Subject: Backup battery module for NVDIMM-N memory

We build rack servers with up to twelve NVDIMM-N memory modules. When mains power fails, the modules copy their contents to flash and need a rechargeable backup battery pack to run them meanwhile. We need 20,000 kits a year, each a pack with its power and signal cables.

The modules draw 100 W together for up to two minutes. Their regulators accept 9 to 13.2 V. The pack recharges from our 12 V rail, which may sag to 11.4 V, and should last five years without attention.

It sits on the air shroud, in a space 150 mm long with its plugs in (cables not counted), 80 mm wide and 27 mm high. Without cables it may weigh 300 g. At the rear of the flat seat is a low rail with two slots, 40 mm between centres. Each is 11 mm wide, 2 mm high from seat level and 4 mm deep, with edges broken 0.5 mm. An M3 x 0.5 nut lies flush in the seat, 115.6 mm forward of the rail and 3.6 mm right of the slots' centre line. Our board's sockets are beside the rail: a 2 x 2 latching one at 4.2 mm pitch and a 2 x 8 one at 2.0 mm pitch.

A technician must be able to swap the pack with the server off, using one No. 2 cross screwdriver and dropping no loose parts, and must see when it is safe to unplug. People will tug at it, so allow for an 80 N pull. The server is tested at 70 g for 2 ms in every direction.

Air reaches the pack from the rail end at 10 to 35 C. There is no fan to spare for it. The housing must be UL 94 V-0.

We aim to pay under 45 dollars a kit. We assume you have the usual shop for electronic assemblies: machining, sheet metal, pressing, die casting, moulding, extrusion, board assembly, harness making, welding and plating, with catalogue suppliers behind it.

The designer's answer:

**Twelve modules for two minutes**

100 W for 120 s is 3.3 Wh, which is little energy but a lot of current. At the lowest permitted voltage it is 100 / 9 = 11.1 A, and I size the whole path for that.

The voltage window picks the cell count. A lithium-ion cell ends its charge at 4.2 V. Two in series never reach 9 V, and four reach 16.8 V, above the limit. Either would need a 100 W converter, which costs money and makes heat. Three give 10.8 V nominal and 12.6 V at most, so the cells can feed the regulators directly. I take stock 18650 cells of 2 Ah rated for 20 A. They hold 3 x 3.6 x 2 = 21.6 Wh, over six times the need. That surplus lets me hold them at about 3.9 V each, below full charge, for the sake of the five years. A small linear charger can do this from the 12 V rail.

**A flat space**

The power connector at 4.2 mm pitch stands 11 mm above its board with its latch ramp. If the board lay over the cells, cell, board and two 1.6 mm walls would take 18.4 + 1.6 + 3.2 = 23.2 mm of the 27. That leaves 3.8 mm, so the connector would have to go elsewhere. The board therefore lies low, in front of the cells, and the connectors face forward.

Cells laid lengthwise would take 65 mm of the length. Laid across at 20 mm pitch they take 58.4 mm, and all the welded ends lie along the two sides, where strips can run straight to the board. I lay them across. The cage comes to 92 x 72.5 mm and 24 mm high, and a nose over the board carries the grip out to 123.2 mm.

For the housing I weigh a folded steel cage against mouldings. One live strap, in its sleeve, runs only about 0.3 mm from the side wall, so steel would need a liner as well as forming, joining and coating. At 20,000 a year moulds pay. Base, cover and nose are PC-ABS V-0 with 1.6 mm walls. Base and nose are straight pulls. The cover needs one slide, for the vents in its end.

**Getting 11 A round three cells**

Current leaves the third cell at the left side, by a strip that ends in a soldered foot on the board. Three cells in series finish at opposite sides, so the return has to cross back. I let the thermal fuse do it: its leads run along the first cell, where it also senses heat. A strap joins it to the board along the left side.

The links are nickel-plated copper, 0.3 x 8 mm. That is 2.4 mm2 and 4.6 A/mm2. With no cooling at all, copper at that density warms about 13 C in two minutes; pure nickel would warm about 45 C. The return strap has less height, because it must pass above the plus link and under the roof. It has the same section as 0.6 x 4 mm, in a heat-shrink sleeve. Fish paper separates it from the links behind it.

Each polarity has two power contacts, so each carries 5.6 A against a rating of 9 A.

Cell taps and three thermistors go on one thin FR4 circuit, 0.2 mm thick. It lies flat across the cell tops and the pin header, which are at the same height, so it needs no bend and no polyimide. Its parts hang in the grooves between cells.

**One screw that clamps no plastic**

Two toes, 10 mm wide and 3 mm long, enter the rail's slots. Their undersides are bevelled 15 degrees so that the pack can tilt out. At the front I buy a captive M3 panel screw whose ferrule is soldered into the board. It travels 4 mm, and when released its tip stands 0.7 mm inside the base.

A tightened M3 screw can clamp with about 1000 N. PC-ABS would creep under that and the screw would loosen. A turned steel limiter therefore stands between the shroud and the board. The load passes through ferrule, board and limiter only. The limiter's head bears on 23 mm2 of FR4, at 43 MPa, and its rim holds the base down.

**Tugs and knocks**

I size the grip for 100 N. The nose is held by two 2.2 mm tapping screws from below, which also clamp the board between nose and base. The pull acts 13 mm above the board, and the nose would tip about its front edge, some 20 mm ahead of the screws: 100 x 13 / 20 = 65 N, of which the nearer screw takes about 50 N. It has 6 mm of its length in the boss. Bushes on the bosses fit the board's holes and take the sideways load. A tug straight up is worse: levering on the nose's rear edge, some 6 mm behind the screws, it loads them with 80 x 29 / 6 = 390 N.

At 70 g the three cells, 132 g, push with 91 N. They lie in ribbed saddles and are stuck to the floor by two silicone beds, 30 mm long. Each outer cell touches its bed along an arc of only 4.8 mm, so the bond there sees 30 / (4.8 x 30) = 0.2 MPa. Ribs under the roof stop 0.3 mm above the cells once the cover is welded. The whole pack pushes with about 150 N. If the toes take two thirds of that upward, at their tips, their roots see about 35 MPa.

**Air without a fan**

Charging leaves about 0.8 W of heat. For a 10 C rise that needs 0.07 l/s. Eight vents in the rear edge give 1.7 cm2, and twenty in the roof, over the grooves between and beside the cells, give 4.3 cm2. The tightest place is the 1.25 mm gap over the first cell, about 0.8 cm2, where the air moves at about 0.9 m/s. The server's own stream must drive it, at a speed to be asked of the buyer. The roughly 10 W lost during a save soaks into the cells: 10 x 120 J into 132 g is about 9 C.

**Closing it**

Screws for the cover would need bosses beside the cells. I weld it ultrasonically instead, on a lip with an energy director; it sinks 0.25 mm and shuts the seam. The price is that the pack can't be opened for repair.

The order follows from that:

1. Solder the panel screw and headers into the board. Press the light pipe into the nose and stick on the label.
2. Weld the links to cells and fuse in a nest, stick on the left insulator, weld on the sleeved strap, then stick on the right insulator.
3. Put limiter, board and nose on the base and drive the two screws.
4. Lay silicone on the floor, set in the cells and solder the two feet from above.
5. Add the upper silicone and the sense circuit, test, then weld on the cover.
6. Plug in the cables, which run back along the pack's side to the sockets by the rail.

**Check against the brief**

- 100 W for two minutes: met on stored energy. Whether the thermal fuse stays closed that long is to be tested. On a rail at 11.4 V the cells reach only about half charge, an estimated 10 Wh, still three times the need.
- 9 to 13.2 V: met at the top, 12.6 V. The lowest voltage under load, with aged cells, is to be tested.
- Five years: to be tested, on cells aged at 3.9 V and 45 C.
- Space: met. The pack is 133.7 mm long from toes to power plug, 72.5 mm wide and 24 mm high, in a space of 150 x 80 x 27 mm.
- 300 g: met by estimate, 220 g without cables.
- Slots, nut and sockets: met. Toes of 10 x 1.6 x 3 mm enter slots of 11 x 2 x 4 mm, both at 40 mm centres; screw and plugs have the places and pitches given.
- One screwdriver, no loose parts: met, with one captive No. 2 screw. A lamp under a light pipe is to go dark when it is safe to unplug; the lamp isn't in the model yet.
- 80 N pull: to be tested. An upward tug loads the screws most, and their moulded bosses and the grip are unproven. If they tear, a third screw must go in near the grip.
- 70 g: the bond holds, as RTV silicone commonly bears over 1 MPa. The toes aren't shown to: the notch at their roots raises 35 MPa to about 45, near the 55 or so at which PC-ABS yields, and 0.4 mm of play adds a blow. That must be worked out, or the toes made of steel; the pack is to be tested.
- Air and heat: to be tested. The first cell lies close to the inlet.
- V-0: not shown yet. Base, cover and nose are PC-ABS V-0, but many such grades hold that only from 1.5 mm. The deck under the label has 1.4 mm and the cover's rim at the weld 0.6 mm, so the grade chosen must have V-0 at 0.6 mm. Plain polycarbonate would miss it in the light pipe and label. The pipe is therefore a clear V-0 grade, and solid: a pocket round the lamp would leave a wall of 0.8 mm, and such grades commonly reach V-0 only from about 3 mm. The pipe is 3.7 mm thick at its narrowest. The label is a polycarbonate film rated VTM-0, the UL 94 class for film this thin.
- 45 dollars: not costed; quotes must settle it before release. Direct output without a converter, stock cells, two straight-pull moulds and the welded cover serve it.

The weak spot I watch most is the thermal fuse. Its 1 mm leads are the narrowest copper between cells and board, 0.79 mm2 at 14 A/mm2, and with no cooling they would warm about 120 C in two minutes. But they do shed heat, through the minus link into the first cell. Each lead is 28 mm long, has 0.62 milliohm and makes 0.08 W; at copper's 390 W/mK it needs 92 C to pass on a watt. Even if the heat of both left by that one end, the far lead's all the way and the near one's half of it on average, the fuse's body would run only 0.08 x 92 x 1.5 = 11 C above the link. With air at 35 C, 10 C from charging and 9 C from the save, that makes about 65 C. It is rated for 15 A and opens for good at 94 C, but the loss inside its body isn't in this sum, so its own warming in a save must be measured. It also guards only the first cell directly. The others could overheat and catch fire unseen by it, so the board cuts off the charger when any thermistor between the cells reaches 50 C, and the output too at 75 C. In normal use the cells reach 35 + 10 = 45 C while charging and 45 + 9 = 54 C after a save. Its circuit isn't in the model below yet, which shows none of the board's small parts. The cut-off is to be tested on each cell before release. The panel screw is held by thread friction alone.

design.py (build123d, millimetres) builds the pieces and their assembly, and ends with product, the parts list, where each made piece names the folder of its shop programs. Its other words: bodies: what moves as one, the first standing still; joins: how the copies of a body hold; joints: a tree, each at 0 in the pose drawn; after: joints that move first; holds_by: the pair that keeps a setting, or hand, or load; flexible: thin and springy; stops: copies that meet at the end of a range; cables: drawn only; order: each copy with the way it comes from, and how far; show: about six seconds of the product at work; stands: false if it is held, hung or bolted down; mounted: what a wall, door or bench holds; comes_out: pulls right out; flexes: a piece that bends as the hinge; hosted: borne by the machine named in part_of; part_of: the larger machine; in_place: wound, tied or threaded where it sits; yearly: how many are made in a year; spec: the ratings, loads, sizes and flows of such a product; tools: tool points with their payload. Part 1 of 2:

FILE: design.py
"""NVDIMM-N backup battery: three 18650 cells in series, a management board, a captive screw and two cables."""
from math import cos, pi, radians, sin, tan

from build123d import *


# Cage
WALL, RIB, DRAFT, PLAY, GAP = 1.6, 1, 1, 0.1, 0.3
SHUT_OFF, SHUT_LAND = 3, 1  # lean of the edges at which a mould's core shuts on its cavity, and how far it stands out there
CAGE_L, CAGE_W, END_R, EDGE_R = 92, 72.5, 7, 0.6
CAGE_H, SPLIT = 24, 6  # overall height, and the seam over the base
STEP_X, STEP_L, STEP_H = 75.6, 5, 2
REBATE_W, REBATE_H = 1.7, 0.7
VENT, VENT_R, VENT_PITCH = 4.7, 0.7, 8.4
VENT_ROWS = {22: 6, 42: 8, 62: 6}  # x: vents in the row
END_VENTS, END_VENT_Z = 8, 19.7
GATES = [(x, y, z) for x, z in ((10, CAGE_H), (87.3, CAGE_H - STEP_H)) for y in (-32, 32)]  # only the first two are fed
DIMPLE_D, DIMPLE_H, GATE_D = 3.4, 0.3, 1
LIP_IN, LIP_H, LIP_END, LIP_PLAY = 0.8, 0.7, 88, 0.2  # step joint for the ultrasonic weld
DIRECTOR_W, DIRECTOR_H = 0.6, 0.4  # energy director on the lip, whose flank leads the cover on
SINK = 0.25  # the weld sinks the cover by this and shuts the seam; it stands here on the unmelted director
TOE_L, TOE_W, TOE_Y, TOE_BEVEL = 3, 10, 20, 15  # toes for the slot in the host's air shroud, bevelled to tilt out of it
SADDLE_L, SADDLE_Y, SADDLE_H, STOP_L = 14.4, 20, 8, 2.4
KEEPER_L, KEEPER_GAP = 4, 0.3  # ribs over the saddles, which meet the cells before the roof meets anything else
RELIEF = 0.4  # of the base's wall under the two connectors
PARTITION_X, PARTITION_L, PARTITION_H, PARTITION_R = 62.6, 62, 17, WALL / 2  # R: the fillet at its root

# Nose
NOSE_X, NOSE_Y, NOTCH_R = 119.8, 20.5, 5.7
WAIST_Y = NOSE_Y - 0.9
WAIST = [(109.2, NOSE_Y), (107.6, WAIST_Y), (95.4, WAIST_Y), (94.8, NOSE_Y)]
LOW_DECK, HIGH_DECK, DECK_Y, DECK_EDGE = 15.5, 19, -2.5, 0.4
GRIP_X, GRIP_Y, GRIP_H, GRIP_T = 123.2, -22.6, 23, 4.8
GRIP_R, GRIP_ARCH, GRIP_CORNER, GRIP_EDGE = 42, 40, 2, 1.2
DISH_X, DISH_R, DISH_DEPTH = 121.5, 16.5, 5
LED, LED_D = (94, 12.4), 3.6
ICON, ICON_L, ICON_W, ICON_LINE = (93.4, 7.4), 5, 3, 0.4
LABEL, LABEL_L, LABEL_W, LABEL_CUT, FILM = (99.7, -18.9), 14.8, 30.8, 2, 0.2
TONGUE_L, TONGUE_Y = 3, -33.5  # the nose's rear, which lies in the cover's mouth, and its near edge
LED_COLLAR, COLLAR_H = 4.6, 1
PIPE_Z, PIPE_TIGHT = SPLIT + 1.2, 0.08  # the light pipe is pressed into the deck and clears the lamp; solid, for V-0
SHOULDER_H = LOW_DECK - WALL - PIPE_Z
NOSE_SCREWS = [(98, -30), (98, 1)]
BOSS_D, PILOT_D, CLEAR_D, HEAD_BORE, HEAD_Z = 5.2, 1.8, 2.4, 4.6, 2.6
BUSH_D, BUSH_H = 3.8, 1.3  # ends of the bosses, which locate the nose in the board and keep the screws off it
WEB_L, WEB_Z = 25, SPLIT + 3  # webs that brace the bosses against a pull on the grip, as far as the notch's wall

# Captive panel screw, M3 x 0.5 with a No. 2 cross recess (ISO 4757 type H), and the sleeve that carries its clamp load
SCREW, SCREW_TURN, CAP_D = (115.6, -3.6), 35, 8.8
SCREW_HEAD_D, SCREW_HEAD_H, HEAD_BREAK = 5.6, 2.6, 0.3
CROSS_L, CROSS_W, CROSS_DEPTH, CROSS_CONE = 4, 0.9, 2, 26.5
FERRULE_D, FERRULE_H, FLANGE_D, FLANGE_H = 5.5, 5.5, 7.6, 0.6
THREAD_D, THREAD_P, THREAD_L, TRAVEL, FLOAT = 3, 0.5, 5, 4, 0.4
TIP_Z = 0.7  # released, the tip stands this far inside the base
SPIGOT_D, SPIGOT_H, CAP_H, CAP_KEY = 5, 1.4, 6.5, 0.4  # the cap is moulded into a groove round the head
LIMITER_D, LIMITER_BORE, LIMITER_MOUTH, LIMITER_HEAD_D, LIMITER_HEAD_H = 6, 4, 5.6, 7.8, 1.2
SCREW_HEAD_Z = SPLIT + FERRULE_H + TRAVEL
CAP_TOP = SCREW_HEAD_Z + SCREW_HEAD_H - HEAD_BREAK

# Cells and their wiring
AMPS = 11.1  # 100 W at the lowest output, 9 V
CELL_D, CELL_L, CELL_PITCH, CELL_Z = 18.4, 65, 20, 11.7  # 18650
BUTTON_D, BUTTON_H, RING_D, RING_HOLE = 7.4, 0.4, 17.5, 10  # plus pole, and the paper ring on the can's rim round it
CELL_X = [11.2 + k * CELL_PITCH for k in range(3)]
CELL_TOP, CELL_END = CELL_Z + CELL_D / 2, CELL_L / 2
FUSE_D, FUSE_L, LEAD_D, FUSE_ANGLE = 4, 9, 1, 37  # the thermal fuse lies against the first cell
FUSE_R, LEAD_HOLE = (CELL_D + FUSE_D) / 2, LEAD_D + PLAY
FUSE_X, FUSE_Z = CELL_X[0] + FUSE_R * cos(radians(FUSE_ANGLE)), CELL_Z + FUSE_R * sin(radians(FUSE_ANGLE))
BEAD_L, BEAD_W, CELL_BEAD_L, FUSE_BEAD_Y, CELL_BEAD_Y, PARTITION_BEAD_Y = 12, 11, 19, (-23, 23), (-22, 20.5), 15.5
BED_L, BED_TOP = 30, 7  # silicone that bonds the cells to the floor
FLEX_T, FLEX_W, FLEX_Y, FLEX_SPAN, FLEX_ARM_X, FLEX_JOG, FLEX_JOG_Y = 0.2, 5.5, -5, 15, 42, 3, 11
FLEX_X, FLEX_END, FLEX_FOOT, FLEX_BRANCH, LANE = 67, 34, 3, (15.5, 24), 1  # LANE: pitch of its four tracks
STRIP_T, STRIP_W, PAPER = 0.3, 8, 0.25
TAP_W, TAP_TOP = 2, CELL_TOP + 0.7
TAP_SLOT = (TAP_W + 2 * STRIP_T, 2 * STRIP_T)
TAPS = [(x, side * (CELL_END + STRIP_T / 2)) for x, side in zip(CELL_X[1:], (1, -1))]  # each at a minus end, whose can is the same pole
STRAP_T, STRAP_W, SLEEVE_T, SLEEVE_X, SLEEVE_L = 0.6, 4, 0.2, 23, 52  # the return strap runs in a sleeve, above the plus link
PLUS_Y, PLUS_DROP = CELL_END + STRIP_T, 0.5  # the plus link's outer face, and how far it lies below the cell's axis
STRAP_Y = PLUS_Y + PAPER + SLEEVE_T + STRAP_T
PLUS_X, STRAP_X, FOOT_Y, BEND_K = 69, 78.5, 28, 0.38  # both end in feet that are soldered on top of the board

# Board
BOARD_T, BOARD_FRONT, LUG_R = 1.6, 117.9, 4.4
BOARD_BACK, BOARD_Y, BOARD_GAP = 64, 34.3, 2
BOARD_Z = SPLIT - BOARD_T
TAIL_Z = BOARD_Z - 1  # ends of the headers' pins
POSTS, POST_D, PEG_D = [(68, -29), (86.5, 30.5)], 3.4, 2
STACK, STACK_PINS, STACK_PITCH = (FLEX_X + 1.5 * LANE, FLEX_Y), 7, 2  # pin header under the flex
STACK_NETS = "TAP1 TEMP1 GND WINDOW GND TEMP2 TAP2"
STACK_HOLES = [(STACK[0], STACK[1] + (k - STACK_PINS // 2) * STACK_PITCH) for k in range(STACK_PINS)]

# Power connector: 4.2 mm dual-row, 2 x 2. ROWS are the solder tails of the lower and upper contacts, behind the mouth.
POWER, POWER_W, POWER_L, POWER_PITCH = (119.5, 10.8, SPLIT + 5), 9.6, 12.8, 4.2
POWER_ROWS, POWER_PEG = (-13.9, -19.4), 6.6
PLUG_L, TOWER, TOWER_L = 11.2, 3.6, 8.4
RAMP_H, LATCH_W, LATCH_T, LATCH_ROOT, LATCH_TURN = 1.2, 3.4, 1, 3, 10
POWER_WAYS = [(y * POWER_PITCH / 2, z * POWER_PITCH / 2) for z in (-1, 1) for y in (-1, 1)]

# Signal connector: 2.0 mm dual-row, 2 x 8
SIGNAL, SIGNAL_ROWS = (120.3, GRIP_Y, SPLIT + 2.5), (-7, -9)  # under the grip
SIGNAL_W, SIGNAL_H, SIGNAL_PITCH, SIGNAL_IN, SIGNAL_OUT, SIGNAL_EAR = 18, 5, 2, 4.5, 4.5, 0.8
SIGNAL_WAYS = [((k - 3.5) * SIGNAL_PITCH, z * SIGNAL_PITCH / 2) for k in range(8) for z in (1, -1)]

# Cables: centre lines from the pack to the host's end, and the plugs that lie there
POWER_D, SIGNAL_D = 6.2, 9
POWER_RUN = [(149, 12.3, 10), (155, 7.4, 8), (159.6, -2.8, 6), (159.5, -16.2, 4), (156.2, -29.4, 3.5), (147.4, -40, 3.3),
             (132, -46.6, 3.3), (116, -50, 3.3), (87, -57.3, 3.3), (61.5, -64.5, 3.3), (48, -67.6, 3.3), (36, -70.5, 3.3),
             (20, -75, 3.5), (10, -75, 6.5), (0.5, -71.8, 10.5), (-7.8, -67, 13)]
SIGNAL_RUN = [(138, -18, 9.5), (142, -22, 10), (141, -27, 11), (137, -32, 11), (126.2, -41.4, 11.5), (117.5, -49, 11.5),
              (107.4, -56.6, 10), (83, -68, 6), (69, -72.7, 5), (54.5, -74.5, 7.5), (44, -73.4, 11), (38, -72.4, 11.5),
              (24.5, -70, 11.5), (21, -68.4, 11), (8.7, -62.8, 7), (1, -59.6, 5), (-5.8, -61.4, 4), (-10, -66, 4)]
POWER_END = Pos(-4.6, -48, 9.4) * Rot(0, 0, 218) * Rot(0, -77, 0) * Rot(90, 0, 0)
SIGNAL_END = Pos(-5.6, -82, 2.3) * Rot(0, 0, 108)

LEAN, HALF = tan(radians(DRAFT)), STRIP_W / 2
LOW, HIGH = (Align.CENTER, Align.CENTER, Align.MIN), (Align.CENTER, Align.CENTER, Align.MAX)
BACK, FORE = (Align.MAX, Align.CENTER, Align.CENTER), (Align.MIN, Align.CENTER, Align.CENTER)


def tailed(top, width, reach, drop, foot, t):
    """The flat of a strip that runs forward by reach and down by drop, to a foot that is bent at an inner radius of t."""
    back, front, low = reach - width / 2, reach + width / 2, top - width
    end = 4 * t - drop - foot - pi / 2 * (1 + BEND_K) * t
    return [(-width / 2, top, 1.5), (-width / 2, low, 1.5), (back, low, 0.5), (back, end, 0.5), (front, end, 0.5), (front, top, 3)]


def rectangle(length, width, r):
    return [(x * length / 2, y * width / 2, r) for x, y in ((-1, -1), (1, -1), (1, 1), (-1, 1))]


# Outlines of the flat pieces: (x, y, corner radius). Links and insulator are drawn about a cell's axis or the fuse's lead.
BRIDGE = [(-HALF, -HALF, 2), (CELL_PITCH + HALF, -HALF, 2), (CELL_PITCH + HALF, HALF, 2), (TAP_W / 2, HALF, 0.5),
          (TAP_W / 2, TAP_TOP - CELL_Z, 0.5), (-TAP_W / 2, TAP_TOP - CELL_Z, 0.5), (-TAP_W / 2, HALF, 0.5), (-HALF, HALF, 2)]
MINUS_LINK = [(-HALF, -HALF, 2), (FUSE_R - 2, -HALF, 2), (FUSE_R + 2, -2, 1.5), (FUSE_R + 2, 2, 1.5), (FUSE_R - 2, HALF, 2), (-HALF, HALF, 2)]
PLUS_FOOT = (STRIP_W, PLUS_X - CELL_X[2], CELL_Z - SPLIT, PLUS_Y - FOOT_Y, STRIP_T)
STRAP_FOOT = (STRAP_W, STRAP_X - FUSE_X, FUSE_Z - SPLIT, STRAP_Y - FOOT_Y, STRAP_T)
PLUS_LINK, RETURN_STRAP = tailed(HALF - PLUS_DROP, *PLUS_FOOT), tailed(STRAP_W / 2, *STRAP_FOOT)
INSULATOR = [(-15, -12, 1), (55, -12, 1), (55, 2, 1), (1.5, 2, 0.5), (1.5, -1.5, 1), (-1.5, -1.5, 1), (-1.5, 2, 0.5), (-15, 2, 3)]
LEGEND = rectangle(LABEL_L, LABEL_W, 0.5)
LEGEND[2:3] = [(LABEL_L / 2, LABEL_W / 2 - LABEL_CUT, 0.5), (LABEL_L / 2 - LABEL_CUT, LABEL_W / 2, 0.5)]
BOARD = [(BOARD_BACK, -BOARD_Y, 1), (BOARD_FRONT, -BOARD_Y, 1), (BOARD_FRONT, WAIST_Y - BOARD_GAP, 1),
         (CAGE_L - BOARD_GAP, WAIST_Y - BOARD_GAP, 1), (CAGE_L - BOARD_GAP, BOARD_Y, 1), (BOARD_BACK, BOARD_Y, 1)]


def rounded(outline):
    with BuildSketch() as sketch:
        with BuildLine():
            FilletPolyline(*[p[:2] for p in outline], radius=[p[2] for p in outline], close=True)
        make_face()
    return sketch.sketch


def blank(outline, thickness, lead=None):
    """A flat piece, with a hole for the fuse's lead if it takes one."""
    with BuildPart() as piece:
        with BuildSketch():
            add(rounded(outline))
            if lead:
                with Locations(lead):
                    Circle(LEAD_HOLE / 2, mode=Mode.SUBTRACT)
        extrude(amount=thickness, dir=(0, 0, 1))
    return piece.part


def footed(flat, width, reach, drop, foot, t):
    """A flat piece with its foot bent up."""
    with BuildPart() as piece:
        add(flat)
        split(bisect_by=Plane((0, 2 * t - drop, 0), z_dir=(0, 1, 0)))
        with BuildSketch(Plane.YZ.offset(reach)):
            with Locations((2 * t - drop, 2 * t)):
                Circle(2 * t)
                Circle(t, mode=Mode.SUBTRACT)
                Rectangle(2 * t, 2 * t, align=Align.MAX, mode=Mode.INTERSECT)
            with Locations((-drop, 2 * t)):
                Rectangle(t, foot - 2 * t, align=Align.MIN)
        extrude(amount=width / 2, both=True)
        fillet(piece.edges().filter_by(Axis.Y).group_by(Axis.Z)[-1], 0.5)
    return piece.part


def cage(inset):
    """The cover as a solid: its outside, or with an inset the room in it."""
    top, low, lean = CAGE_H - inset, CAGE_H - STEP_H - inset, (CAGE_H - SPLIT - inset) * LEAN
    with BuildPart() as body:
        with BuildSketch(Plane.XZ) as side:
            Polygon((inset, SPLIT), (CAGE_L - inset, SPLIT), (CAGE_L - inset - lean, low), (STEP_X + STEP_L - inset / 5, low),
                    (STEP_X - inset / 5, top), (inset + lean, top), align=None)
            fillet(side.vertices().group_by(Axis.Y)[-1].sort_by(Axis.X)[0], END_R - inset)
        extrude(amount=CAGE_W, both=True)
        with BuildSketch(Plane.YZ.offset(-1)):
            with Locations((0, SPLIT)):
                Trapezoid(CAGE_W - 2 * inset, CAGE_H, 90 - DRAFT, align=(Align.CENTER, Align.MIN))
        extrude(amount=CAGE_L + 2, mode=Mode.INTERSECT)
        fillet([e for e in body.edges() if abs(e.center().Y) > 1 and e.center().Z > SPLIT + 1 and e.center().X < CAGE_L - 2 * WALL], EDGE_R)
    return body.part


def cover_outside():
    with BuildPart() as cover:
        add(cage(0))
        with Locations((0, -CAGE_W / 2, CAGE_H - REBATE_H)):
            Box(2 * CAGE_L, 2 * REBATE_W, 2, align=LOW, mode=Mode.SUBTRACT)
        with Locations(*GATES):
            Cone(DIMPLE_D / 2 - DIMPLE_H, DIMPLE_D / 2, DIMPLE_H, align=HIGH, mode=Mode.SUBTRACT)
            Cylinder(GATE_D / 2, DIMPLE_H, align=HIGH)
        split(bisect_by=Plane.XY.offset(SPLIT + SINK))
    return cover.part


def end_vents():
    with BuildPart() as vents:
        with BuildSketch(Plane.YZ):
            with Locations((0, END_VENT_Z)), GridLocations(VENT_PITCH, 0, END_VENTS, 1):
                RectangleRounded(VENT, VENT, VENT_R)
        extrude(amount=END_R, taper=DRAFT / 2)
    return vents.part


def opening(back, front, near, far, top):
    """The room of an opening, by its sizes at the top. It widens down to the seam."""
    spread = 2 * (top - SPLIT) * tan(radians(SHUT_OFF))
    with BuildPart() as room:
        with BuildSketch(Plane.XY.offset(SPLIT)):
            with Locations(((back + front) / 2, (near + far) / 2)):
                Rectangle(front - back + spread, far - near + spread)
        extrude(amount=top - SPLIT, taper=SHUT_OFF)
    return room.part


def mouth():
    """In the cover's front, clear of the tongue's two decks so that the weld can close."""
    return [opening(CAGE_L - TONGUE_L, CAGE_L + SHUT_LAND, near, far, deck + GAP + SINK)
            for near, far, deck in ((TONGUE_Y - GAP, DECK_Y + DECK_EDGE, HIGH_DECK), (DECK_Y, NOSE_Y + GAP / 2, LOW_DECK))]


def make_cover():
    with BuildPart() as cover:
        add(cover_outside())
        add([cage(WALL), end_vents(), *mouth()], mode=Mode.SUBTRACT)
        with Locations((LIP_IN - LIP_PLAY, 0, SPLIT)):
            Box(LIP_END - LIP_IN + 2 * LIP_PLAY, CAGE_W - 2 * (LIP_IN - LIP_PLAY), LIP_H + DIRECTOR_H, align=(Align.MIN, *LOW[1:]), mode=Mode.SUBTRACT)
        with BuildSketch(Plane.XY.offset(CAGE_H)):
            for x, count in VENT_ROWS.items():
                with Locations((x, 0)), GridLocations(0, VENT_PITCH, 1, count):
                    RectangleRounded(VENT, VENT, VENT_R)
        extrude(amount=-2 * WALL, mode=Mode.SUBTRACT)
        with Locations(*[(x, y, CELL_TOP + KEEPER_GAP + SINK) for x in CELL_X for y in (-SADDLE_Y, SADDLE_Y)]):
            Box(KEEPER_L, RIB, WALL, align=LOW)
    return cover.part


def nose_plan():
    """The nose from above, with the notch for the screw still filled."""
    back, near, far = CAGE_L - 10, SCREW[1] - NOTCH_R, SCREW[1] + NOTCH_R
    with BuildSketch() as plan:
        with Locations((GRIP_X - GRIP_R, GRIP_Y)):
            Circle(GRIP_R)
        with Locations((back, -CAGE_W / 2)):
            Rectangle(GRIP_X, near + CAGE_W / 2, align=Align.MIN, mode=Mode.INTERSECT)
        fillet(plan.vertices().sort_by(Axis.X)[-2:], GRIP_CORNER)
        Polygon((back, near), (BOARD_FRONT, near), (BOARD_FRONT, far), (NOSE_X, far), (NOSE_X, NOSE_Y), *WAIST, (back, NOSE_Y), align=None)
        fillet([v for v in plan.vertices() if abs(v.X - NOSE_X) < PLAY and v.Y > 0], EDGE_R)
    return plan.sketch


def nose_body(inset):
    """The nose as a solid: its outside, or with an inset the room in it."""
    with BuildPart() as hollow:  # all that lies over the high deck and in the dish, behind the grip's rim
        with Locations((GRIP_X - GRIP_R, GRIP_Y, HIGH_DECK - inset)):
            Box(3 * GRIP_R, 3 * GRIP_R, 10, align=LOW)
        with Locations(Location((DISH_X, GRIP_Y, HIGH_DECK - DISH_DEPTH + DISH_R), (90, 0, 0))):
            Sphere(DISH_R + inset)
        with Locations((GRIP_X - GRIP_R, GRIP_Y, HIGH_DECK)):
            rim = GRIP_R - GRIP_T + inset
            Cone(rim - 10 * LEAN, rim + 10 * LEAN, 20, rotation=(0, 0, 180), mode=Mode.INTERSECT)
        with Locations((CAGE_L, GRIP_Y, HIGH_DECK - inset)):
            Box(GRIP_R, 3 * GRIP_R, 10, align=LOW)
    with BuildPart() as body:
        with BuildSketch(Plane.XY.offset(SPLIT)):
            add(nose_plan())
            with Locations((SCREW[0] + NOTCH_R, SCREW[1])):
                SlotCenterToCenter(2 * NOTCH_R, 2 * NOTCH_R, mode=Mode.SUBTRACT)
            if inset:
                offset(amount=-inset)
        extrude(amount=GRIP_H - SPLIT + 1, taper=DRAFT)
        add(hollow.part, mode=Mode.SUBTRACT)
        with BuildSketch(Plane.YZ):  # the arch of the rim, and the step down to the low deck
            with Locations((GRIP_Y, GRIP_H - GRIP_ARCH)):
                Circle(GRIP_ARCH - inset)
                Rectangle(2 * (SCREW[1] - GRIP_Y), 2 * GRIP_ARCH + 2, mode=Mode.INTERSECT)
            Polygon((-CAGE_W, 0), (CAGE_W, 0), (CAGE_W, LOW_DECK - inset), (DECK_Y - inset, LOW_DECK - inset),
                    (DECK_Y - inset - 0.1, HIGH_DECK - inset), (-CAGE_W, HIGH_DECK - inset), align=None)
        extrude(amount=2 * GRIP_X, mode=Mode.INTERSECT)
    return body.part

def nose_outside():
    with BuildPart() as nose:
        add(nose_body(0))
        fillet(nose.faces().sort_by(Axis.Z)[-1].edges(), GRIP_EDGE)
        for z in (HIGH_DECK, LOW_DECK):
            deck = nose.faces().filter_by(Plane.XY).filter_by_position(Axis.Z, z - PLAY, z + PLAY)[0]
            fillet([e for e in deck.edges() if e.center().X > CAGE_L and (e.length > 10 or z == LOW_DECK)], DECK_EDGE)
        split(bisect_by=Plane((CAGE_L - TONGUE_L, 0, SPLIT), z_dir=(1, 0, -tan(radians(SHUT_OFF)))))
        with BuildSketch(Plane.XY.offset(HIGH_DECK)):
            with Locations(LABEL):
                add(rounded(LEGEND))
            offset(amount=2 * PLAY)
        extrude(amount=FILM, dir=(0, 0, -1), mode=Mode.SUBTRACT)
        with BuildSketch(Plane.XY.offset(LOW_DECK)):  # battery symbol
            with Locations(ICON):
                Rectangle(ICON_L, ICON_W)
                Rectangle(ICON_L - 2 * ICON_LINE, ICON_W - 2 * ICON_LINE, mode=Mode.SUBTRACT)
            with Locations((ICON[0] + ICON_L / 2, ICON[1])):
                Rectangle(1.5 * ICON_LINE, ICON_W / 2, align=(Align.MIN, Align.CENTER))
        extrude(amount=-ICON_LINE, mode=Mode.SUBTRACT)
    return nose.part

def nose_windows():
    """For the two connectors, and for the cover's side wall beside the tongue."""
    power, signal = POWER_W / 2 + GAP, SIGNAL_W / 2 + GAP
    return [opening(POWER[0] - POWER_L - GAP, NOSE_X + SHUT_LAND, POWER[1] - power, POWER[1] + power, LOW_DECK),
            opening(SIGNAL[0] - SIGNAL_IN, GRIP_X + SHUT_LAND, SIGNAL[1] - signal, SIGNAL[1] + signal, SPLIT + SIGNAL_H + GAP + PLAY),
            opening(CAGE_L - TONGUE_L - SHUT_LAND, CAGE_L + GAP, -CAGE_W / 2 - SHUT_LAND, TONGUE_Y, HIGH_DECK)]


def make_nose():
    with BuildPart() as room:
        add(nose_body(WALL))
        with BuildSketch(Plane.XY.offset(SPLIT)):
            with Locations(*NOSE_SCREWS):
                Circle(BOSS_D / 2)
                Circle(PILOT_D / 2, mode=Mode.SUBTRACT)
        extrude(amount=HIGH_DECK - SPLIT, taper=-DRAFT / 2, mode=Mode.SUBTRACT)
        with BuildSketch(Plane.XY.offset(WEB_Z)):
            with Locations(*NOSE_SCREWS):
                Rectangle(WEB_L, RIB)
                Rectangle(BOSS_D - RIB, RIB, mode=Mode.SUBTRACT)
        extrude(amount=HIGH_DECK - WEB_Z, taper=-DRAFT / 2, mode=Mode.SUBTRACT)
    with BuildPart() as nose:
        add(nose_outside())
        add([room.part, *nose_windows()], mode=Mode.SUBTRACT)
        with Locations(*[(x, y, SPLIT) for x, y in NOSE_SCREWS]):
            Cone(BUSH_D / 2 - PLAY, BUSH_D / 2, BUSH_H, align=HIGH)
            Cone(CLEAR_D / 2, PILOT_D / 2 + PLAY, BUSH_H, align=HIGH, mode=Mode.SUBTRACT)
        with Locations((*LED, LOW_DECK)):
            Cylinder(LED_D / 2, 2 * WALL, align=HIGH, mode=Mode.SUBTRACT)
    return nose.part


def board_plan():
    with BuildSketch() as plan:
        add(rounded(BOARD))
        with Locations(SCREW):
            Circle(LUG_R)
        fillet([v for v in plan.vertices() if abs(v.Y - SCREW[1]) < LUG_R and abs(v.X - BOARD_FRONT) < 0.001], 1)
    return plan.sketch


def base_body():
    """The base before its screw holes and the toes' bevel."""
    with BuildSketch() as plan:
        RectangleRounded(CAGE_L, CAGE_W, EDGE_R, align=(Align.MIN, Align.CENTER))
        add(nose_plan())
    with BuildPart() as room:
        with BuildSketch(Plane.XY.offset(SPLIT + LIP_H)):
            add(plan.sketch)
            offset(amount=-WALL)
        extrude(amount=WALL - SPLIT - LIP_H, taper=DRAFT)
        fillet(room.edges().group_by(Axis.Z)[0], EDGE_R)
    with BuildPart() as base:
        extrude(plan.sketch, amount=SPLIT, taper=DRAFT)
        with Locations((LIP_IN, 0, SPLIT)):
            Box(LIP_END - LIP_IN, CAGE_W - 2 * LIP_IN, LIP_H, align=(Align.MIN, *LOW[1:]))
        add(room.part, mode=Mode.SUBTRACT)
        with BuildSketch(Plane.XY.offset(SPLIT + LIP_H)):  # energy director, along the middle of the lip
            for inset, mode in (((LIP_IN + WALL - DIRECTOR_W) / 2, Mode.ADD), ((LIP_IN + WALL + DIRECTOR_W) / 2, Mode.SUBTRACT)):
                with Locations((inset, 0)):
                    Rectangle(LIP_END - 2 * WALL, CAGE_W - 2 * inset, align=(Align.MIN, Align.CENTER), mode=mode)
        extrude(amount=DIRECTOR_H, taper=30)
        with BuildSketch():
            with Locations((0, -TOE_Y), (0, TOE_Y)):
                RectangleRounded(2 * TOE_L, TOE_W, 1.5)
        extrude(amount=WALL, taper=DRAFT)
        fillet([e for e in base.edges().filter_by(Axis.Y) if abs(e.center().X) < PLAY and abs(e.center().Z - WALL) < PLAY], EDGE_R)
        with BuildSketch():  # the seat round the limiter, bosses and posts
            with Locations(SCREW):
                Circle(NOTCH_R)
            add(plan.sketch, mode=Mode.INTERSECT)
            with Locations(SCREW):
                Circle(LUG_R)
            with Locations(*NOSE_SCREWS):
                Circle(HEAD_BORE / 2 + RIB + PLAY)
            with Locations(*POSTS):
                Circle(POST_D / 2)
        extrude(amount=BOARD_Z, taper=DRAFT)
        with Locations((BOARD_FRONT, SCREW[1], BOARD_Z)):  # the board's front edge lies over the wall here
            Box(2 * NOTCH_R, 2 * (NOTCH_R + WALL), WALL + 1, align=LOW, mode=Mode.SUBTRACT)
        with Locations((*SCREW, BOARD_Z - LIMITER_HEAD_H)):
            Cylinder(LUG_R, SPLIT, align=LOW, mode=Mode.SUBTRACT)
        for (x, y, _), width in ((POWER, POWER_W), (SIGNAL, SIGNAL_W)):
            with Locations((x, y, SPLIT - RELIEF)):
                Box(4 * WALL, width + 0.8, WALL, align=LOW, mode=Mode.SUBTRACT)
        with Locations(*[(x, y, BOARD_Z) for x, y in POSTS]):
            Cylinder(PEG_D / 2, BOARD_T + 0.5, align=LOW)
        with BuildSketch(Plane.XY.offset(WALL)):
            with Locations((PARTITION_X, 0)):
                Rectangle(WALL, PARTITION_L)
        extrude(amount=PARTITION_H - WALL, taper=DRAFT / 2)
        fillet(base.edges(Select.LAST).group_by(Axis.Z)[0], PARTITION_R)
        with BuildSketch(Plane.XY.offset(WALL)):  # saddles under the cells
            with Locations(*[(x, y) for x in CELL_X for y in (-SADDLE_Y, SADDLE_Y)]):
                Rectangle(SADDLE_L, RIB)
        extrude(amount=SADDLE_H - WALL, taper=DRAFT / 2)
        with Locations(*[(x, 0, CELL_Z + 2 * PLAY) for x in CELL_X]):
            Cylinder(CELL_D / 2 + 2 * PLAY, CELL_L, rotation=(90, 0, 0), mode=Mode.SUBTRACT)
        with BuildSketch(Plane.XY.offset(WALL)):  # stops at their ends
            with Locations(*[(x, side * (CELL_END + GAP + STOP_L / 2)) for x in CELL_X for side in (-1, 1)]):
                Rectangle(RIB, STOP_L)
        extrude(amount=SPLIT - WALL, taper=DRAFT / 2)
    return base.part


def make_base():
    with BuildPart() as base:
        add(base_body())
        with Locations(*NOSE_SCREWS):
            Cylinder(HEAD_BORE / 2, HEAD_Z, align=LOW, mode=Mode.SUBTRACT)
            Cylinder(CLEAR_D / 2, BOARD_Z, align=LOW, mode=Mode.SUBTRACT)
        with Locations(SCREW):
            Cone(LIMITER_D / 2 + 1.5 * PLAY, LIMITER_D / 2 + PLAY, BOARD_Z - LIMITER_HEAD_H, align=LOW, mode=Mode.SUBTRACT)
        with BuildSketch(Plane.XZ):
            Polygon((0, 0), (-2 * TOE_L, 2 * TOE_L * tan(radians(TOE_BEVEL))), (-2 * TOE_L, 0), align=None)
        extrude(amount=CAGE_W / 2, both=True, mode=Mode.SUBTRACT)
    return base.part


def make_light_pipe():
    """Pressed into the deck from inside, up to its shoulder. Its foot, z = 0, hangs over the lamp."""
    r, deck = (LED_D + PIPE_TIGHT) / 2, LOW_DECK - PIPE_Z
    with BuildPart() as pipe:
        with BuildSketch(Plane.XZ):
            with BuildLine():
                Polyline((0, deck + 0.4), (0, 0), (LED_COLLAR / 2 - PLAY, 0),
                         (LED_COLLAR / 2, SHOULDER_H - COLLAR_H), (LED_COLLAR / 2, SHOULDER_H), (r, SHOULDER_H), (r, deck))
                TangentArc((0, deck + 0.4), (r, deck), tangent=(1, 0))
            make_face()
        revolve(axis=Axis.Z)
    return pipe.part


def make_label():
    return blank(LEGEND, FILM)


def cross():
    """The corners of the cross recess."""
    wing = [(CROSS_W, -CROSS_W / 2), (CROSS_L / 2, -CROSS_W / 2), (CROSS_L / 2, CROSS_W / 2), (CROSS_W, CROSS_W / 2)]
    return [(c * x - s * y, s * x + c * y) for c, s in ((1, 0), (0, 1), (-1, 0), (0, -1)) for x, y in wing]


def make_captive_screw():
    """The moving part of the panel screw; its spring and retainer stay undrawn."""
    with BuildPart() as recess:
        with BuildSketch():
            Polygon(*cross(), align=None)
        extrude(amount=-CROSS_DEPTH)
        Cone(CROSS_L / 2 - CROSS_DEPTH * tan(radians(CROSS_CONE)), CROSS_L / 2, CROSS_DEPTH, align=HIGH, mode=Mode.INTERSECT)
    with BuildPart() as screw:
        with Locations((0, 0, SCREW_HEAD_Z)):
            Cylinder(THREAD_D / 2, SCREW_HEAD_Z - TIP_Z, align=HIGH)
            Cylinder(SCREW_HEAD_D / 2, SCREW_HEAD_H, align=LOW)
        chamfer(screw.edges().filter_by(GeomType.CIRCLE).sort_by(Axis.Z)[0], THREAD_P)
        chamfer(screw.edges().filter_by(GeomType.CIRCLE).sort_by(Axis.Z)[-1], HEAD_BREAK)
        with Locations((0, 0, SCREW_HEAD_Z + SCREW_HEAD_H)):
            add(recess.part, mode=Mode.SUBTRACT)
        with Locations((0, 0, SCREW_HEAD_Z + SCREW_HEAD_H / 2)):
            Torus(SCREW_HEAD_D / 2, CAP_KEY, mode=Mode.SUBTRACT)
    return screw.part


def make_cap():
    with BuildPart() as cap:
        with Locations((0, 0, CAP_TOP)):
            Cone(CAP_D / 2, CAP_D / 2 - CAP_H * LEAN, CAP_H, align=HIGH)
        fillet(cap.edges().filter_by(GeomType.CIRCLE).sort_by(Axis.Z)[-1], EDGE_R)
        Cylinder(SCREW_HEAD_D / 2, CAP_TOP, align=LOW, mode=Mode.SUBTRACT)
        Cylinder(FERRULE_D / 2 + FLOAT, SCREW_HEAD_Z, align=LOW, mode=Mode.SUBTRACT)
        with Locations((0, 0, SCREW_HEAD_Z + SCREW_HEAD_H / 2)):
            Torus(SCREW_HEAD_D / 2, CAP_KEY)
    return cap.part


def make_ferrule():
    """The fixed part of the panel screw. Stands on z = 0 with its flange."""
    with BuildPart() as ferrule:
        Cylinder(FERRULE_D / 2, FERRULE_H, align=LOW)
        Cylinder(FLANGE_D / 2, FLANGE_H, align=LOW)
        Cylinder(SPIGOT_D / 2, SPIGOT_H, align=HIGH)
        Hole(THREAD_D / 2 + FLOAT)
    return ferrule.part


def make_limiter():
    """Reaches from the host, z = 0, to the board, so that the screw clamps no moulding. Its head holds the base down."""
    with BuildPart() as limiter:
        Cylinder(LIMITER_D / 2, BOARD_Z, align=LOW)
        with Locations((0, 0, BOARD_Z)):
            Cylinder(LIMITER_HEAD_D / 2, LIMITER_HEAD_H, align=HIGH)
            CounterSinkHole(LIMITER_BORE / 2, LIMITER_MOUTH / 2, counter_sink_angle=90)  # the mouth clears the ferrule's solder
    return limiter.part


def make_tapping_screw():
    with BuildPart() as screw:
        with BuildSketch(Plane.XZ):
            Polygon((0, -9.5), (0.2, -9.5), (1.1, -7.7), (1.1, 0), (2.1, 0), (2.1, 1.1), (1.4, 1.8), (0, 1.8), align=None)
        revolve(axis=Axis.Z)
        with Locations((0, 0, 1.8)), PolarLocations(0, 2, angular_range=180):
            Box(2.2, 0.5, 1, align=HIGH, mode=Mode.SUBTRACT)
    return screw.part


def make_cell():
    with BuildPart() as cell:
        Cylinder(CELL_D / 2, CELL_L - BUTTON_H, align=LOW)
        chamfer(cell.edges().filter_by(GeomType.CIRCLE), 0.4)
        Cylinder(BUTTON_D / 2, CELL_L, align=LOW)
    return cell.part


def make_ring():
    with BuildPart() as ring:
        Cylinder(RING_D / 2, PAPER, align=LOW)
        Hole(RING_HOLE / 2)
    return ring.part


def make_thermal_fuse():
    with BuildPart() as fuse:
        Cylinder(LEAD_D / 2, CELL_L + 2.5)
        Cylinder(FUSE_D / 2, FUSE_L)
        with Locations((0, 0, FUSE_L / 2)):
            Cone(FUSE_D / 2 - 0.3, LEAD_D / 2, 3, align=LOW)
    return fuse.part


def make_bridge():
    return blank(BRIDGE, STRIP_T)


def make_plus_link():
    return footed(blank(PLUS_LINK, STRIP_T), *PLUS_FOOT)


def make_minus_link():
    return blank(MINUS_LINK, STRIP_T, (FUSE_R, 0))


def make_return_strap():
    return footed(blank(RETURN_STRAP, STRAP_T, (0, 0)), *STRAP_FOOT)


def make_sleeve():
    """Shrunk on the return strap, whose axes it has."""
    with BuildPart() as tube:
        with BuildSketch(Plane.YZ.offset(SLEEVE_X - FUSE_X)):
            with Locations((0, STRAP_T / 2)):
                RectangleRounded(STRAP_W + 2 * SLEEVE_T, STRAP_T + 2 * SLEEVE_T, SLEEVE_T)
                Rectangle(STRAP_W, STRAP_T, mode=Mode.SUBTRACT)
        extrude(amount=SLEEVE_L)
    return tube.part


def make_insulator():
    return blank(INSULATOR, PAPER)


def bead(groove, width=BEAD_W, length=BEAD_L, low=PARTITION_H, top=CELL_TOP):
    """Silicone in the groove in front of a cell, about the middle of its length."""
    with BuildPart() as silicone:
        with Locations((CELL_X[groove] + CELL_PITCH / 2, 0, low)):
            Box(width, length, top - low, align=LOW)
        fillet(silicone.edges().filter_by(Axis.Z), 1)
        with Locations(*[(x, 0, CELL_Z) for x in CELL_X]):
            Cylinder(CELL_D / 2, CELL_L, rotation=(90, 0, 0), mode=Mode.SUBTRACT)
        with Locations((FUSE_X, 0, FUSE_Z)):
            Cylinder(LEAD_D / 2, CELL_L, rotation=(90, 0, 0), mode=Mode.SUBTRACT)
    return silicone.part


def make_fuse_bead():
    return bead(0)


def make_cell_bead():
    return bead(1, length=CELL_BEAD_L)


def make_partition_bead():
    return bead(2, 7)


def make_bed_bead():
    return bead(0, length=BED_L, low=WALL, top=BED_TOP)


def flex_plan():
    """A U whose legs cross the third cell, each with an arm along the groove to a bridge's tab; the far arm has a branch to the first cell."""
    back, front, near, far = FLEX_X - FLEX_W / 2, FLEX_X + FLEX_W / 2, FLEX_Y - FLEX_SPAN / 2, FLEX_Y + FLEX_SPAN / 2
    left, right, jog, (tip, branch) = FLEX_ARM_X - FLEX_W, FLEX_ARM_X, FLEX_JOG_Y + FLEX_W, FLEX_BRANCH
    far_tab, near_tab = TAPS[0][0] - FLEX_FOOT, TAPS[1][0] + FLEX_FOOT
    corners = [(front, far + FLEX_W), (right, far + FLEX_W), (right, FLEX_JOG_Y), (right - FLEX_JOG, jog), (right - FLEX_JOG, FLEX_END),
               (far_tab, FLEX_END), (far_tab, branch + FLEX_W), (tip, branch + FLEX_W), (tip, branch), (left - FLEX_JOG, branch),
               (left - FLEX_JOG, jog), (left, FLEX_JOG_Y), (left, far), (back, far), (back, near), (left, near), (left, -FLEX_END),
               (near_tab, -FLEX_END), (near_tab, FLEX_FOOT - FLEX_END), (right, FLEX_FOOT - FLEX_END), (right, near - FLEX_W), (front, near - FLEX_W)]
    return rounded([(*p, 1) for p in corners])


def make_flex():
    with BuildPart() as flex:
        with BuildSketch():
            add(flex_plan())
            with Locations(*STACK_HOLES):
                Circle(0.4, mode=Mode.SUBTRACT)
            with Locations(*TAPS):
                SlotOverall(*TAP_SLOT, mode=Mode.SUBTRACT)
        extrude(amount=FLEX_T, dir=(0, 0, 1))
    return flex.part


def make_board():
    with BuildPart() as board:
        with BuildSketch():
            add(board_plan())
            holes = {SPIGOT_D + PLAY: [SCREW], BUSH_D + 2 * PLAY: NOSE_SCREWS, PEG_D + 2 * PLAY: POSTS, 0.8: STACK_HOLES,
                     3: [(POWER[0] - POWER_PEG, POWER[1])],
                     1.8: [(POWER[0] + POWER_ROWS[z > 0], POWER[1] + y) for y, z in POWER_WAYS],
                     0.75: [(SIGNAL[0] + SIGNAL_ROWS[z > 0], SIGNAL[1] + y) for y, z in SIGNAL_WAYS]}
            for d, places in holes.items():
                with Locations(*places):
                    Circle(d / 2, mode=Mode.SUBTRACT)
        extrude(amount=BOARD_T, dir=(0, 0, 1))
    return board.part


def make_pin_header():
    """Stands on z = 0; the flex lies on its upper bar."""
    with BuildPart() as header:
        for z in (0, CELL_TOP - SPLIT - 2):
            with Locations((0, 0, z)):
                Box(2, STACK_PINS * STACK_PITCH, 2, align=LOW)
        with Locations((0, 0, TAIL_Z - SPLIT)), GridLocations(0, STACK_PITCH, 1, STACK_PINS):
            Box(0.5, 0.5, TAP_TOP - TAIL_Z, align=LOW)
    return header.part


def contacts(ways, rows, pin, drop):
    """Bent pins of a right-angle header, whose mouth is at x = 0."""
    with BuildPart() as pins:
        for y, z in ways:
            with Locations((rows[z > 0] - pin / 2, y, z + pin / 2)):
                Box(-rows[z > 0] - 1, pin, pin, align=(Align.MIN, Align.CENTER, Align.MAX))
                Box(pin, pin, z + pin / 2 + drop, align=(Align.MIN, Align.CENTER, Align.MAX))
    return pins.part

def make_power_header():
    top = POWER_W / 2
    with BuildPart() as header:
        with Locations((0, 0, top)):
            Box(POWER_L, POWER_W, top + POWER[2] - SPLIT, align=(Align.MAX, Align.CENTER, Align.MAX))
        with Locations(*[(0, y, z) for y, z in POWER_WAYS]):
            Box(TOWER_L + 1, TOWER + 0.2, TOWER + 0.2, align=BACK, mode=Mode.SUBTRACT)
        add(contacts(POWER_WAYS, POWER_ROWS, 1.1, POWER[2] - TAIL_Z + 0.8))
        with Locations((-POWER_PEG, 0, SPLIT - POWER[2])):
            Cylinder(1.45, 3, align=HIGH)
        with BuildSketch(Plane.XZ):
            Polygon((-4.5, top), (-1, top), (-3.7, top + RAMP_H), (-4.5, top + RAMP_H), align=None)
        extrude(amount=LATCH_W / 2, both=True)
    return header.part


def make_power_plug():
    """Its shoulder is at x = 0."""
    with BuildPart() as plug:
        Box(PLUG_L, POWER_W, POWER_W, align=FORE)
        with Locations(*[(0, y, z) for y, z in POWER_WAYS]):
            Box(TOWER_L, TOWER, TOWER, align=BACK)
            Box(TOWER_L, 1.15, 1.15, align=BACK, mode=Mode.SUBTRACT)
        chamfer([e for f in plug.faces().group_by(Axis.X)[0] for e in f.outer_wire().edges()], 0.4)
        with Locations(*[(PLUG_L, y, z) for y, z in POWER_WAYS]):
            Box(2, TOWER, TOWER, align=BACK, mode=Mode.SUBTRACT)
    return plug.part

def make_plug_latch():
    """The power plug's lever: hook, thin root and thumb pad."""
    top, arm = POWER_W / 2, POWER_W / 2 + RAMP_H + 0.2
    with BuildPart() as latch:
        with BuildSketch(Plane.XZ):
            Polygon((-7.5, arm + LATCH_T), (-7.5, arm), (-5.6, top + 0.3), (-4.6, top + 0.3), (-4.6, arm), (LATCH_ROOT - 0.4, arm), (LATCH_ROOT - 0.4, top),
                    (LATCH_ROOT + 0.4, top), (LATCH_ROOT + 0.4, arm), (PLUG_L - 2, arm), (PLUG_L - 2, arm + LATCH_T), align=None)
        extrude(amount=LATCH_W / 2, both=True)
        with Locations((PLUG_L - 2, 0, arm)):
            Box(4.5, 5.5, LATCH_T + 0.4, align=(Align.MAX, *LOW[1:]))
    return latch.part


def make_host_plug():
    """The power cable's other plug, with an ear opposite its latch."""
    with BuildPart() as plug:
        add([make_power_plug(), make_plug_latch()])
        with BuildSketch(Plane.XZ):
            Polygon((0, -4), (0, -6), (2, -7.5), (6, -7.5), (6, -6.2), (2.5, -5.8), (2, -4), align=None)
        extrude(amount=LATCH_W / 2, both=True)
    return plug.part


def make_signal_header():
    with BuildPart() as header:
        Box(SIGNAL_IN + 1.2, SIGNAL_W, SIGNAL_H, align=BACK)
        Box(SIGNAL_IN + 0.2, SIGNAL_W - 1, SIGNAL_H - 1, align=BACK, mode=Mode.SUBTRACT)
        with Locations((0, 0, SIGNAL_H / 2)):
            Box(SIGNAL_IN + 0.2, 3.2, 1.2, align=BACK, mode=Mode.SUBTRACT)
        add(contacts(SIGNAL_WAYS, SIGNAL_ROWS, 0.5, SIGNAL[2] - TAIL_Z))
    return header.part


def make_signal_plug():
    with BuildPart() as plug:
        Box(SIGNAL_IN, SIGNAL_W - 1.1, SIGNAL_H - 1.1, align=BACK)
        chamfer(plug.faces().sort_by(Axis.X)[0].edges(), 0.3)
        Box(SIGNAL_OUT, SIGNAL_W, SIGNAL_H - 0.4, align=FORE)
        with Locations((SIGNAL_OUT, 0, 0)):  # ears to pull it by
            Box(1, SIGNAL_W + 2 * SIGNAL_EAR, SIGNAL_H - 0.4, align=BACK)
        with Locations((0, 0, SIGNAL_H / 2 - 0.5)):  # key
            Box(SIGNAL_IN, 3, 0.8, align=BACK)
        with Locations(*[(0, y, z) for y, z in SIGNAL_WAYS]):
            Box(SIGNAL_IN, 0.48, 0.55, align=BACK, mode=Mode.SUBTRACT)  # the contacts pinch the pins
        with Locations(*[(SIGNAL_OUT, y, z) for y, z in SIGNAL_WAYS]):
            Box(1, 1.4, 1.4, align=BACK, mode=Mode.SUBTRACT)
    return plug.part


def tag(d, width, flag):
    """A label wrapped round a cable that runs along x, its ends stuck together as a flag."""
    with BuildPart() as label:
        with BuildSketch(Plane.YZ):
            Circle(d / 2 + FILM)
            with Locations((0, d / 2)):
                Rectangle(flag, FILM, align=Align.MIN)
            Circle(d / 2, mode=Mode.SUBTRACT)
        extrude(amount=width / 2, both=True)
    return label.part


def make_signal_tag():
    return tag(SIGNAL_D, 13.5, 20)


def make_power_tag():
    return tag(POWER_D, 13, 5)


def between(a, b):
    """The place midway between two points of a cable, x along it."""
    way = Vector(a) - Vector(b)
    return Plane((Vector(a) + Vector(b)) / 2, way, way.cross(Vector(0, 0, 1).cross(way))).location


def upright(x, y, z):
    """Stands a flat piece across the cells' ends, from y toward -y."""
    return Location((x, y, z), (90, 0, 0))


if __name__ == "__main__":
    cell, bridge, insulator, ring, screw = make_cell(), make_bridge(), make_insulator(), make_ring(), make_tapping_screw()
    fuse_bead, cell_bead, bed_bead, signal_plug = make_fuse_bead(), make_cell_bead(), make_bed_bead(), make_signal_plug()
    cells = [Location((x, side * CELL_END, CELL_Z), (side * 90, 0, 0)) for x, side in zip(CELL_X, (-1, 1, -1))]
    assembly = Compound(children=[
        Location() * make_base(),  # Base-1
        Location() * make_cover(),  # Cover-1
        Location() * make_nose(),  # Nose-1
        Location((*LED, PIPE_Z)) * make_light_pipe(),  # Light pipe-1
        Location((*LABEL, HIGH_DECK - FILM)) * make_label(),  # Label-1
        *[Location((x, y, HEAD_Z), (180, 0, 0)) * screw for x, y in NOSE_SCREWS],  # Nose screw
        Location((0, 0, BOARD_Z)) * make_board(),  # Board-1
        Location((*SCREW, SPLIT)) * make_ferrule(),  # Ferrule-1
        Location((*SCREW, 0), SCREW_TURN) * make_captive_screw(),  # Captive screw-1
        Location((*SCREW, 0), SCREW_TURN) * make_cap(),  # Cap-1
        Location((*SCREW, 0)) * make_limiter(),  # Limiter-1
        *[place * cell for place in cells],  # Cell
        *[place * Pos(0, 0, CELL_L - BUTTON_H) * ring for place in cells],  # Pole ring
        upright(FUSE_X, 0, FUSE_Z) * Rot(180, 0, 0) * make_thermal_fuse(),  # Thermal fuse-1
        *[Location((x, y - STRIP_T / 2, CELL_Z), (90, 180, 0)) * bridge for x, y in TAPS],  # Bridge
        upright(CELL_X[2], PLUS_Y, CELL_Z) * make_plus_link(),  # Plus link-1
        upright(CELL_X[0], -CELL_END, CELL_Z) * Rot(0, 0, FUSE_ANGLE) * make_minus_link(),  # Minus link-1
        upright(FUSE_X, STRAP_Y, FUSE_Z) * make_return_strap(),  # Return strap-1
        upright(FUSE_X, STRAP_Y, FUSE_Z) * make_sleeve(),  # Strap sleeve-1
        *[upright(FUSE_X, y, FUSE_Z) * insulator for y in (PLUS_Y + PAPER, -PLUS_Y)],  # Insulator
        *[Location((0, y, 0)) * fuse_bead for y in FUSE_BEAD_Y],  # Fuse bead
        *[Location((0, y, 0)) * cell_bead for y in CELL_BEAD_Y],  # Cell bead
        Location((0, PARTITION_BEAD_Y, 0)) * make_partition_bead(),  # Partition bead-1
        *[Location((x, 0, 0)) * bed_bead for x in (0, CELL_PITCH)],  # Bed bead
        Location((0, 0, CELL_TOP)) * make_flex(),  # Sense flex-1
        Location((*STACK, SPLIT)) * make_pin_header(),  # Pin header-1
        Location(POWER) * make_power_header(),  # Power header-1
        Location(POWER) * make_power_plug(),  # Power plug-1
        Location(POWER) * make_plug_latch(),  # Plug latch-1
        POWER_END * make_host_plug(),  # Host power plug-1
        Location(SIGNAL) * make_signal_header(),  # Signal header-1
        *[place * signal_plug for place in (Location(SIGNAL), SIGNAL_END)],  # Signal plug
        between(*POWER_RUN[9:11]) * make_power_tag(),  # Power tag-1
        between(*SIGNAL_RUN[11:13]) * make_signal_tag(),  # Signal tag-1
    ])


def heading(run, k):
    return (Vector(run[min(k + 1, len(run) - 1)]) - Vector(run[max(k - 1, 0)])).normalized()


def sleeve(run, first, last, d, finish):
    return {"d": d, "finish": finish, "through": [["frame", run[k], heading(run, k)] for k in range(first, last + 1)]}


def wire(run, body, plugs, back, way, gather, d, finish):
    """One wire from its cavity in the pack's plug, through the sleeve, to the host's plug."""
    start, end = (Plane(place * Pos(back, side * way[0], way[1])) for place, side in zip(plugs, (1, -1)))
    aside, up = way[0] * gather[0], Vector(0, 0, way[1] * gather[1])
    inside = [["frame", Vector(p) + Vector(0, 0, aside).cross(heading(run, k)) + up, heading(run, k)] for k, p in enumerate(run)]
    return {"d": d, "finish": finish, "through": [[body, start.origin, start.x_dir], *inside, ["frame", end.origin, -end.x_dir]]}


BLACK, RUBBER = "#23272e plastic", "black rubber"
NICKEL = {"material": "copper", "finish": "nickel"}
WHITE = {"material": "PA6 V0", "finish": "white plastic"}
PLUG = {"bought": "latching crimp plug 2x2, 4.2 mm pitch, 9 A a contact", **WHITE}
PANEL_SCREW = {"bought": f"spring-loaded captive panel screw M3 for boards, hardened, plastic cap, solder ferrule, float {FLOAT}"}
SILICONE = {"bought": "RTV silicone adhesive, UL 94 V-0", "material": "silicone", "finish": "white plastic"}
product = {
    "name": "NVDIMM-N backup battery module",
    "yearly": 20000,
    "part_of": "rack server",
    "stands": False, "mounted": ["Base-1"],
    "pieces": {
        "Base": {"folder": "base", "material": "PC-ABS V0", "finish": BLACK},
        "Cover": {"folder": "cover", "material": "PC-ABS V0", "finish": BLACK},
        "Nose": {"folder": "nose", "material": "PC-ABS V0", "finish": BLACK},
        "Light pipe": {"folder": "light_pipe", "material": "PC V0", "finish": "clear"},
        "Label": {"folder": "label", "material": "PC VTM-0", "finish": "#343a46 plastic"},
        "Board": {"folder": "board", "material": "FR4", "finish": "green"},
        "Sense flex": {"folder": "flex", "material": "FR4", "finish": "#d9822b plastic"},
        "Limiter": {"folder": "limiter", "material": "free-cutting steel 11SMnPb30", "finish": "nickel"},
        "Bridge": {"folder": "bridge", **NICKEL},
        "Plus link": {"folder": "plus_link", **NICKEL},
        "Minus link": {"folder": "minus_link", **NICKEL},
        "Return strap": {"folder": "return_strap", **NICKEL},
        "Insulator": {"folder": "insulator", "material": "card", "finish": "card"},  # adhesive fish paper
        "Pole ring": {"folder": "ring", "material": "card", "finish": "card"},  # adhesive fish paper
        "Nose screw": {"bought": "TAPPING 2.2x9.5"},
        "Captive screw": {**PANEL_SCREW, "material": "steel", "finish": "nickel", "grams": 1.3, "hosted": True,
                          "threads": [{"male": True, "d": THREAD_D, "pitch": THREAD_P, "from": [0, 0, TIP_Z + THREAD_L], "to": [0, 0, TIP_Z]}]},
        "Cap": {**PANEL_SCREW, "material": "PC-ABS V0", "finish": "#9cc8f0 plastic", "grams": 0.3},
        "Ferrule": {**PANEL_SCREW, "material": "steel", "finish": "tin", "grams": 0.8},
        "Cell": {"bought": "lithium-ion cell 18650, 3.6 V 2 Ah 20 A", "material": "nickel-plated steel", "finish": "#15171a plastic", "grams": 44},
        "Thermal fuse": {"bought": "axial thermal fuse 94 C 15 A", "material": "copper", "finish": "tin", "grams": 1},
        "Fuse bead": SILICONE, "Cell bead": SILICONE, "Partition bead": SILICONE, "Bed bead": {**SILICONE, "finish": RUBBER},
        "Strap sleeve": {"bought": "heat-shrink tube 3.2 mm, adhesive lined, 125 C, flame retardant", "material": "polyolefin", "finish": "black plastic", "grams": 0.1},
        "Pin header": {"bought": "stacking pin header 1x7, 2 mm pitch", "material": "brass", "finish": "black plastic", "grams": 0.3},
        "Power header": {"bought": "right-angle header 2x2, 4.2 mm pitch, 9 A a contact", **WHITE, "grams": 2},
        "Power plug": {**PLUG, "grams": 2}, "Plug latch": {**PLUG, "grams": 0.1, "flexible": True},
        "Host power plug": {"bought": "latching crimp plug with ear 2x2, 4.2 mm pitch, 9 A a contact", **WHITE, "grams": 2},
        "Signal header": {"bought": "right-angle shrouded header 2x8, 2 mm pitch", **WHITE, "grams": 1.5},
        "Signal plug": {"bought": "crimp plug 2x8, 2 mm pitch, friction lock", **WHITE, "grams": 1.2},
        "Power tag": {"bought": "wrap-round cable label 13 mm", "material": "PET", "finish": "white plastic"},
        "Signal tag": {"bought": "flag cable label 13.5 mm", "material": "PET", "finish": "white plastic"},
    },
    "bodies": {"frame": ["Base-1"], "screw": ["Captive screw-1", "Cap-1"], "power plug": ["Power plug-1"], "latch": ["Plug latch-1"], "signal plug": ["Signal plug-1"]},
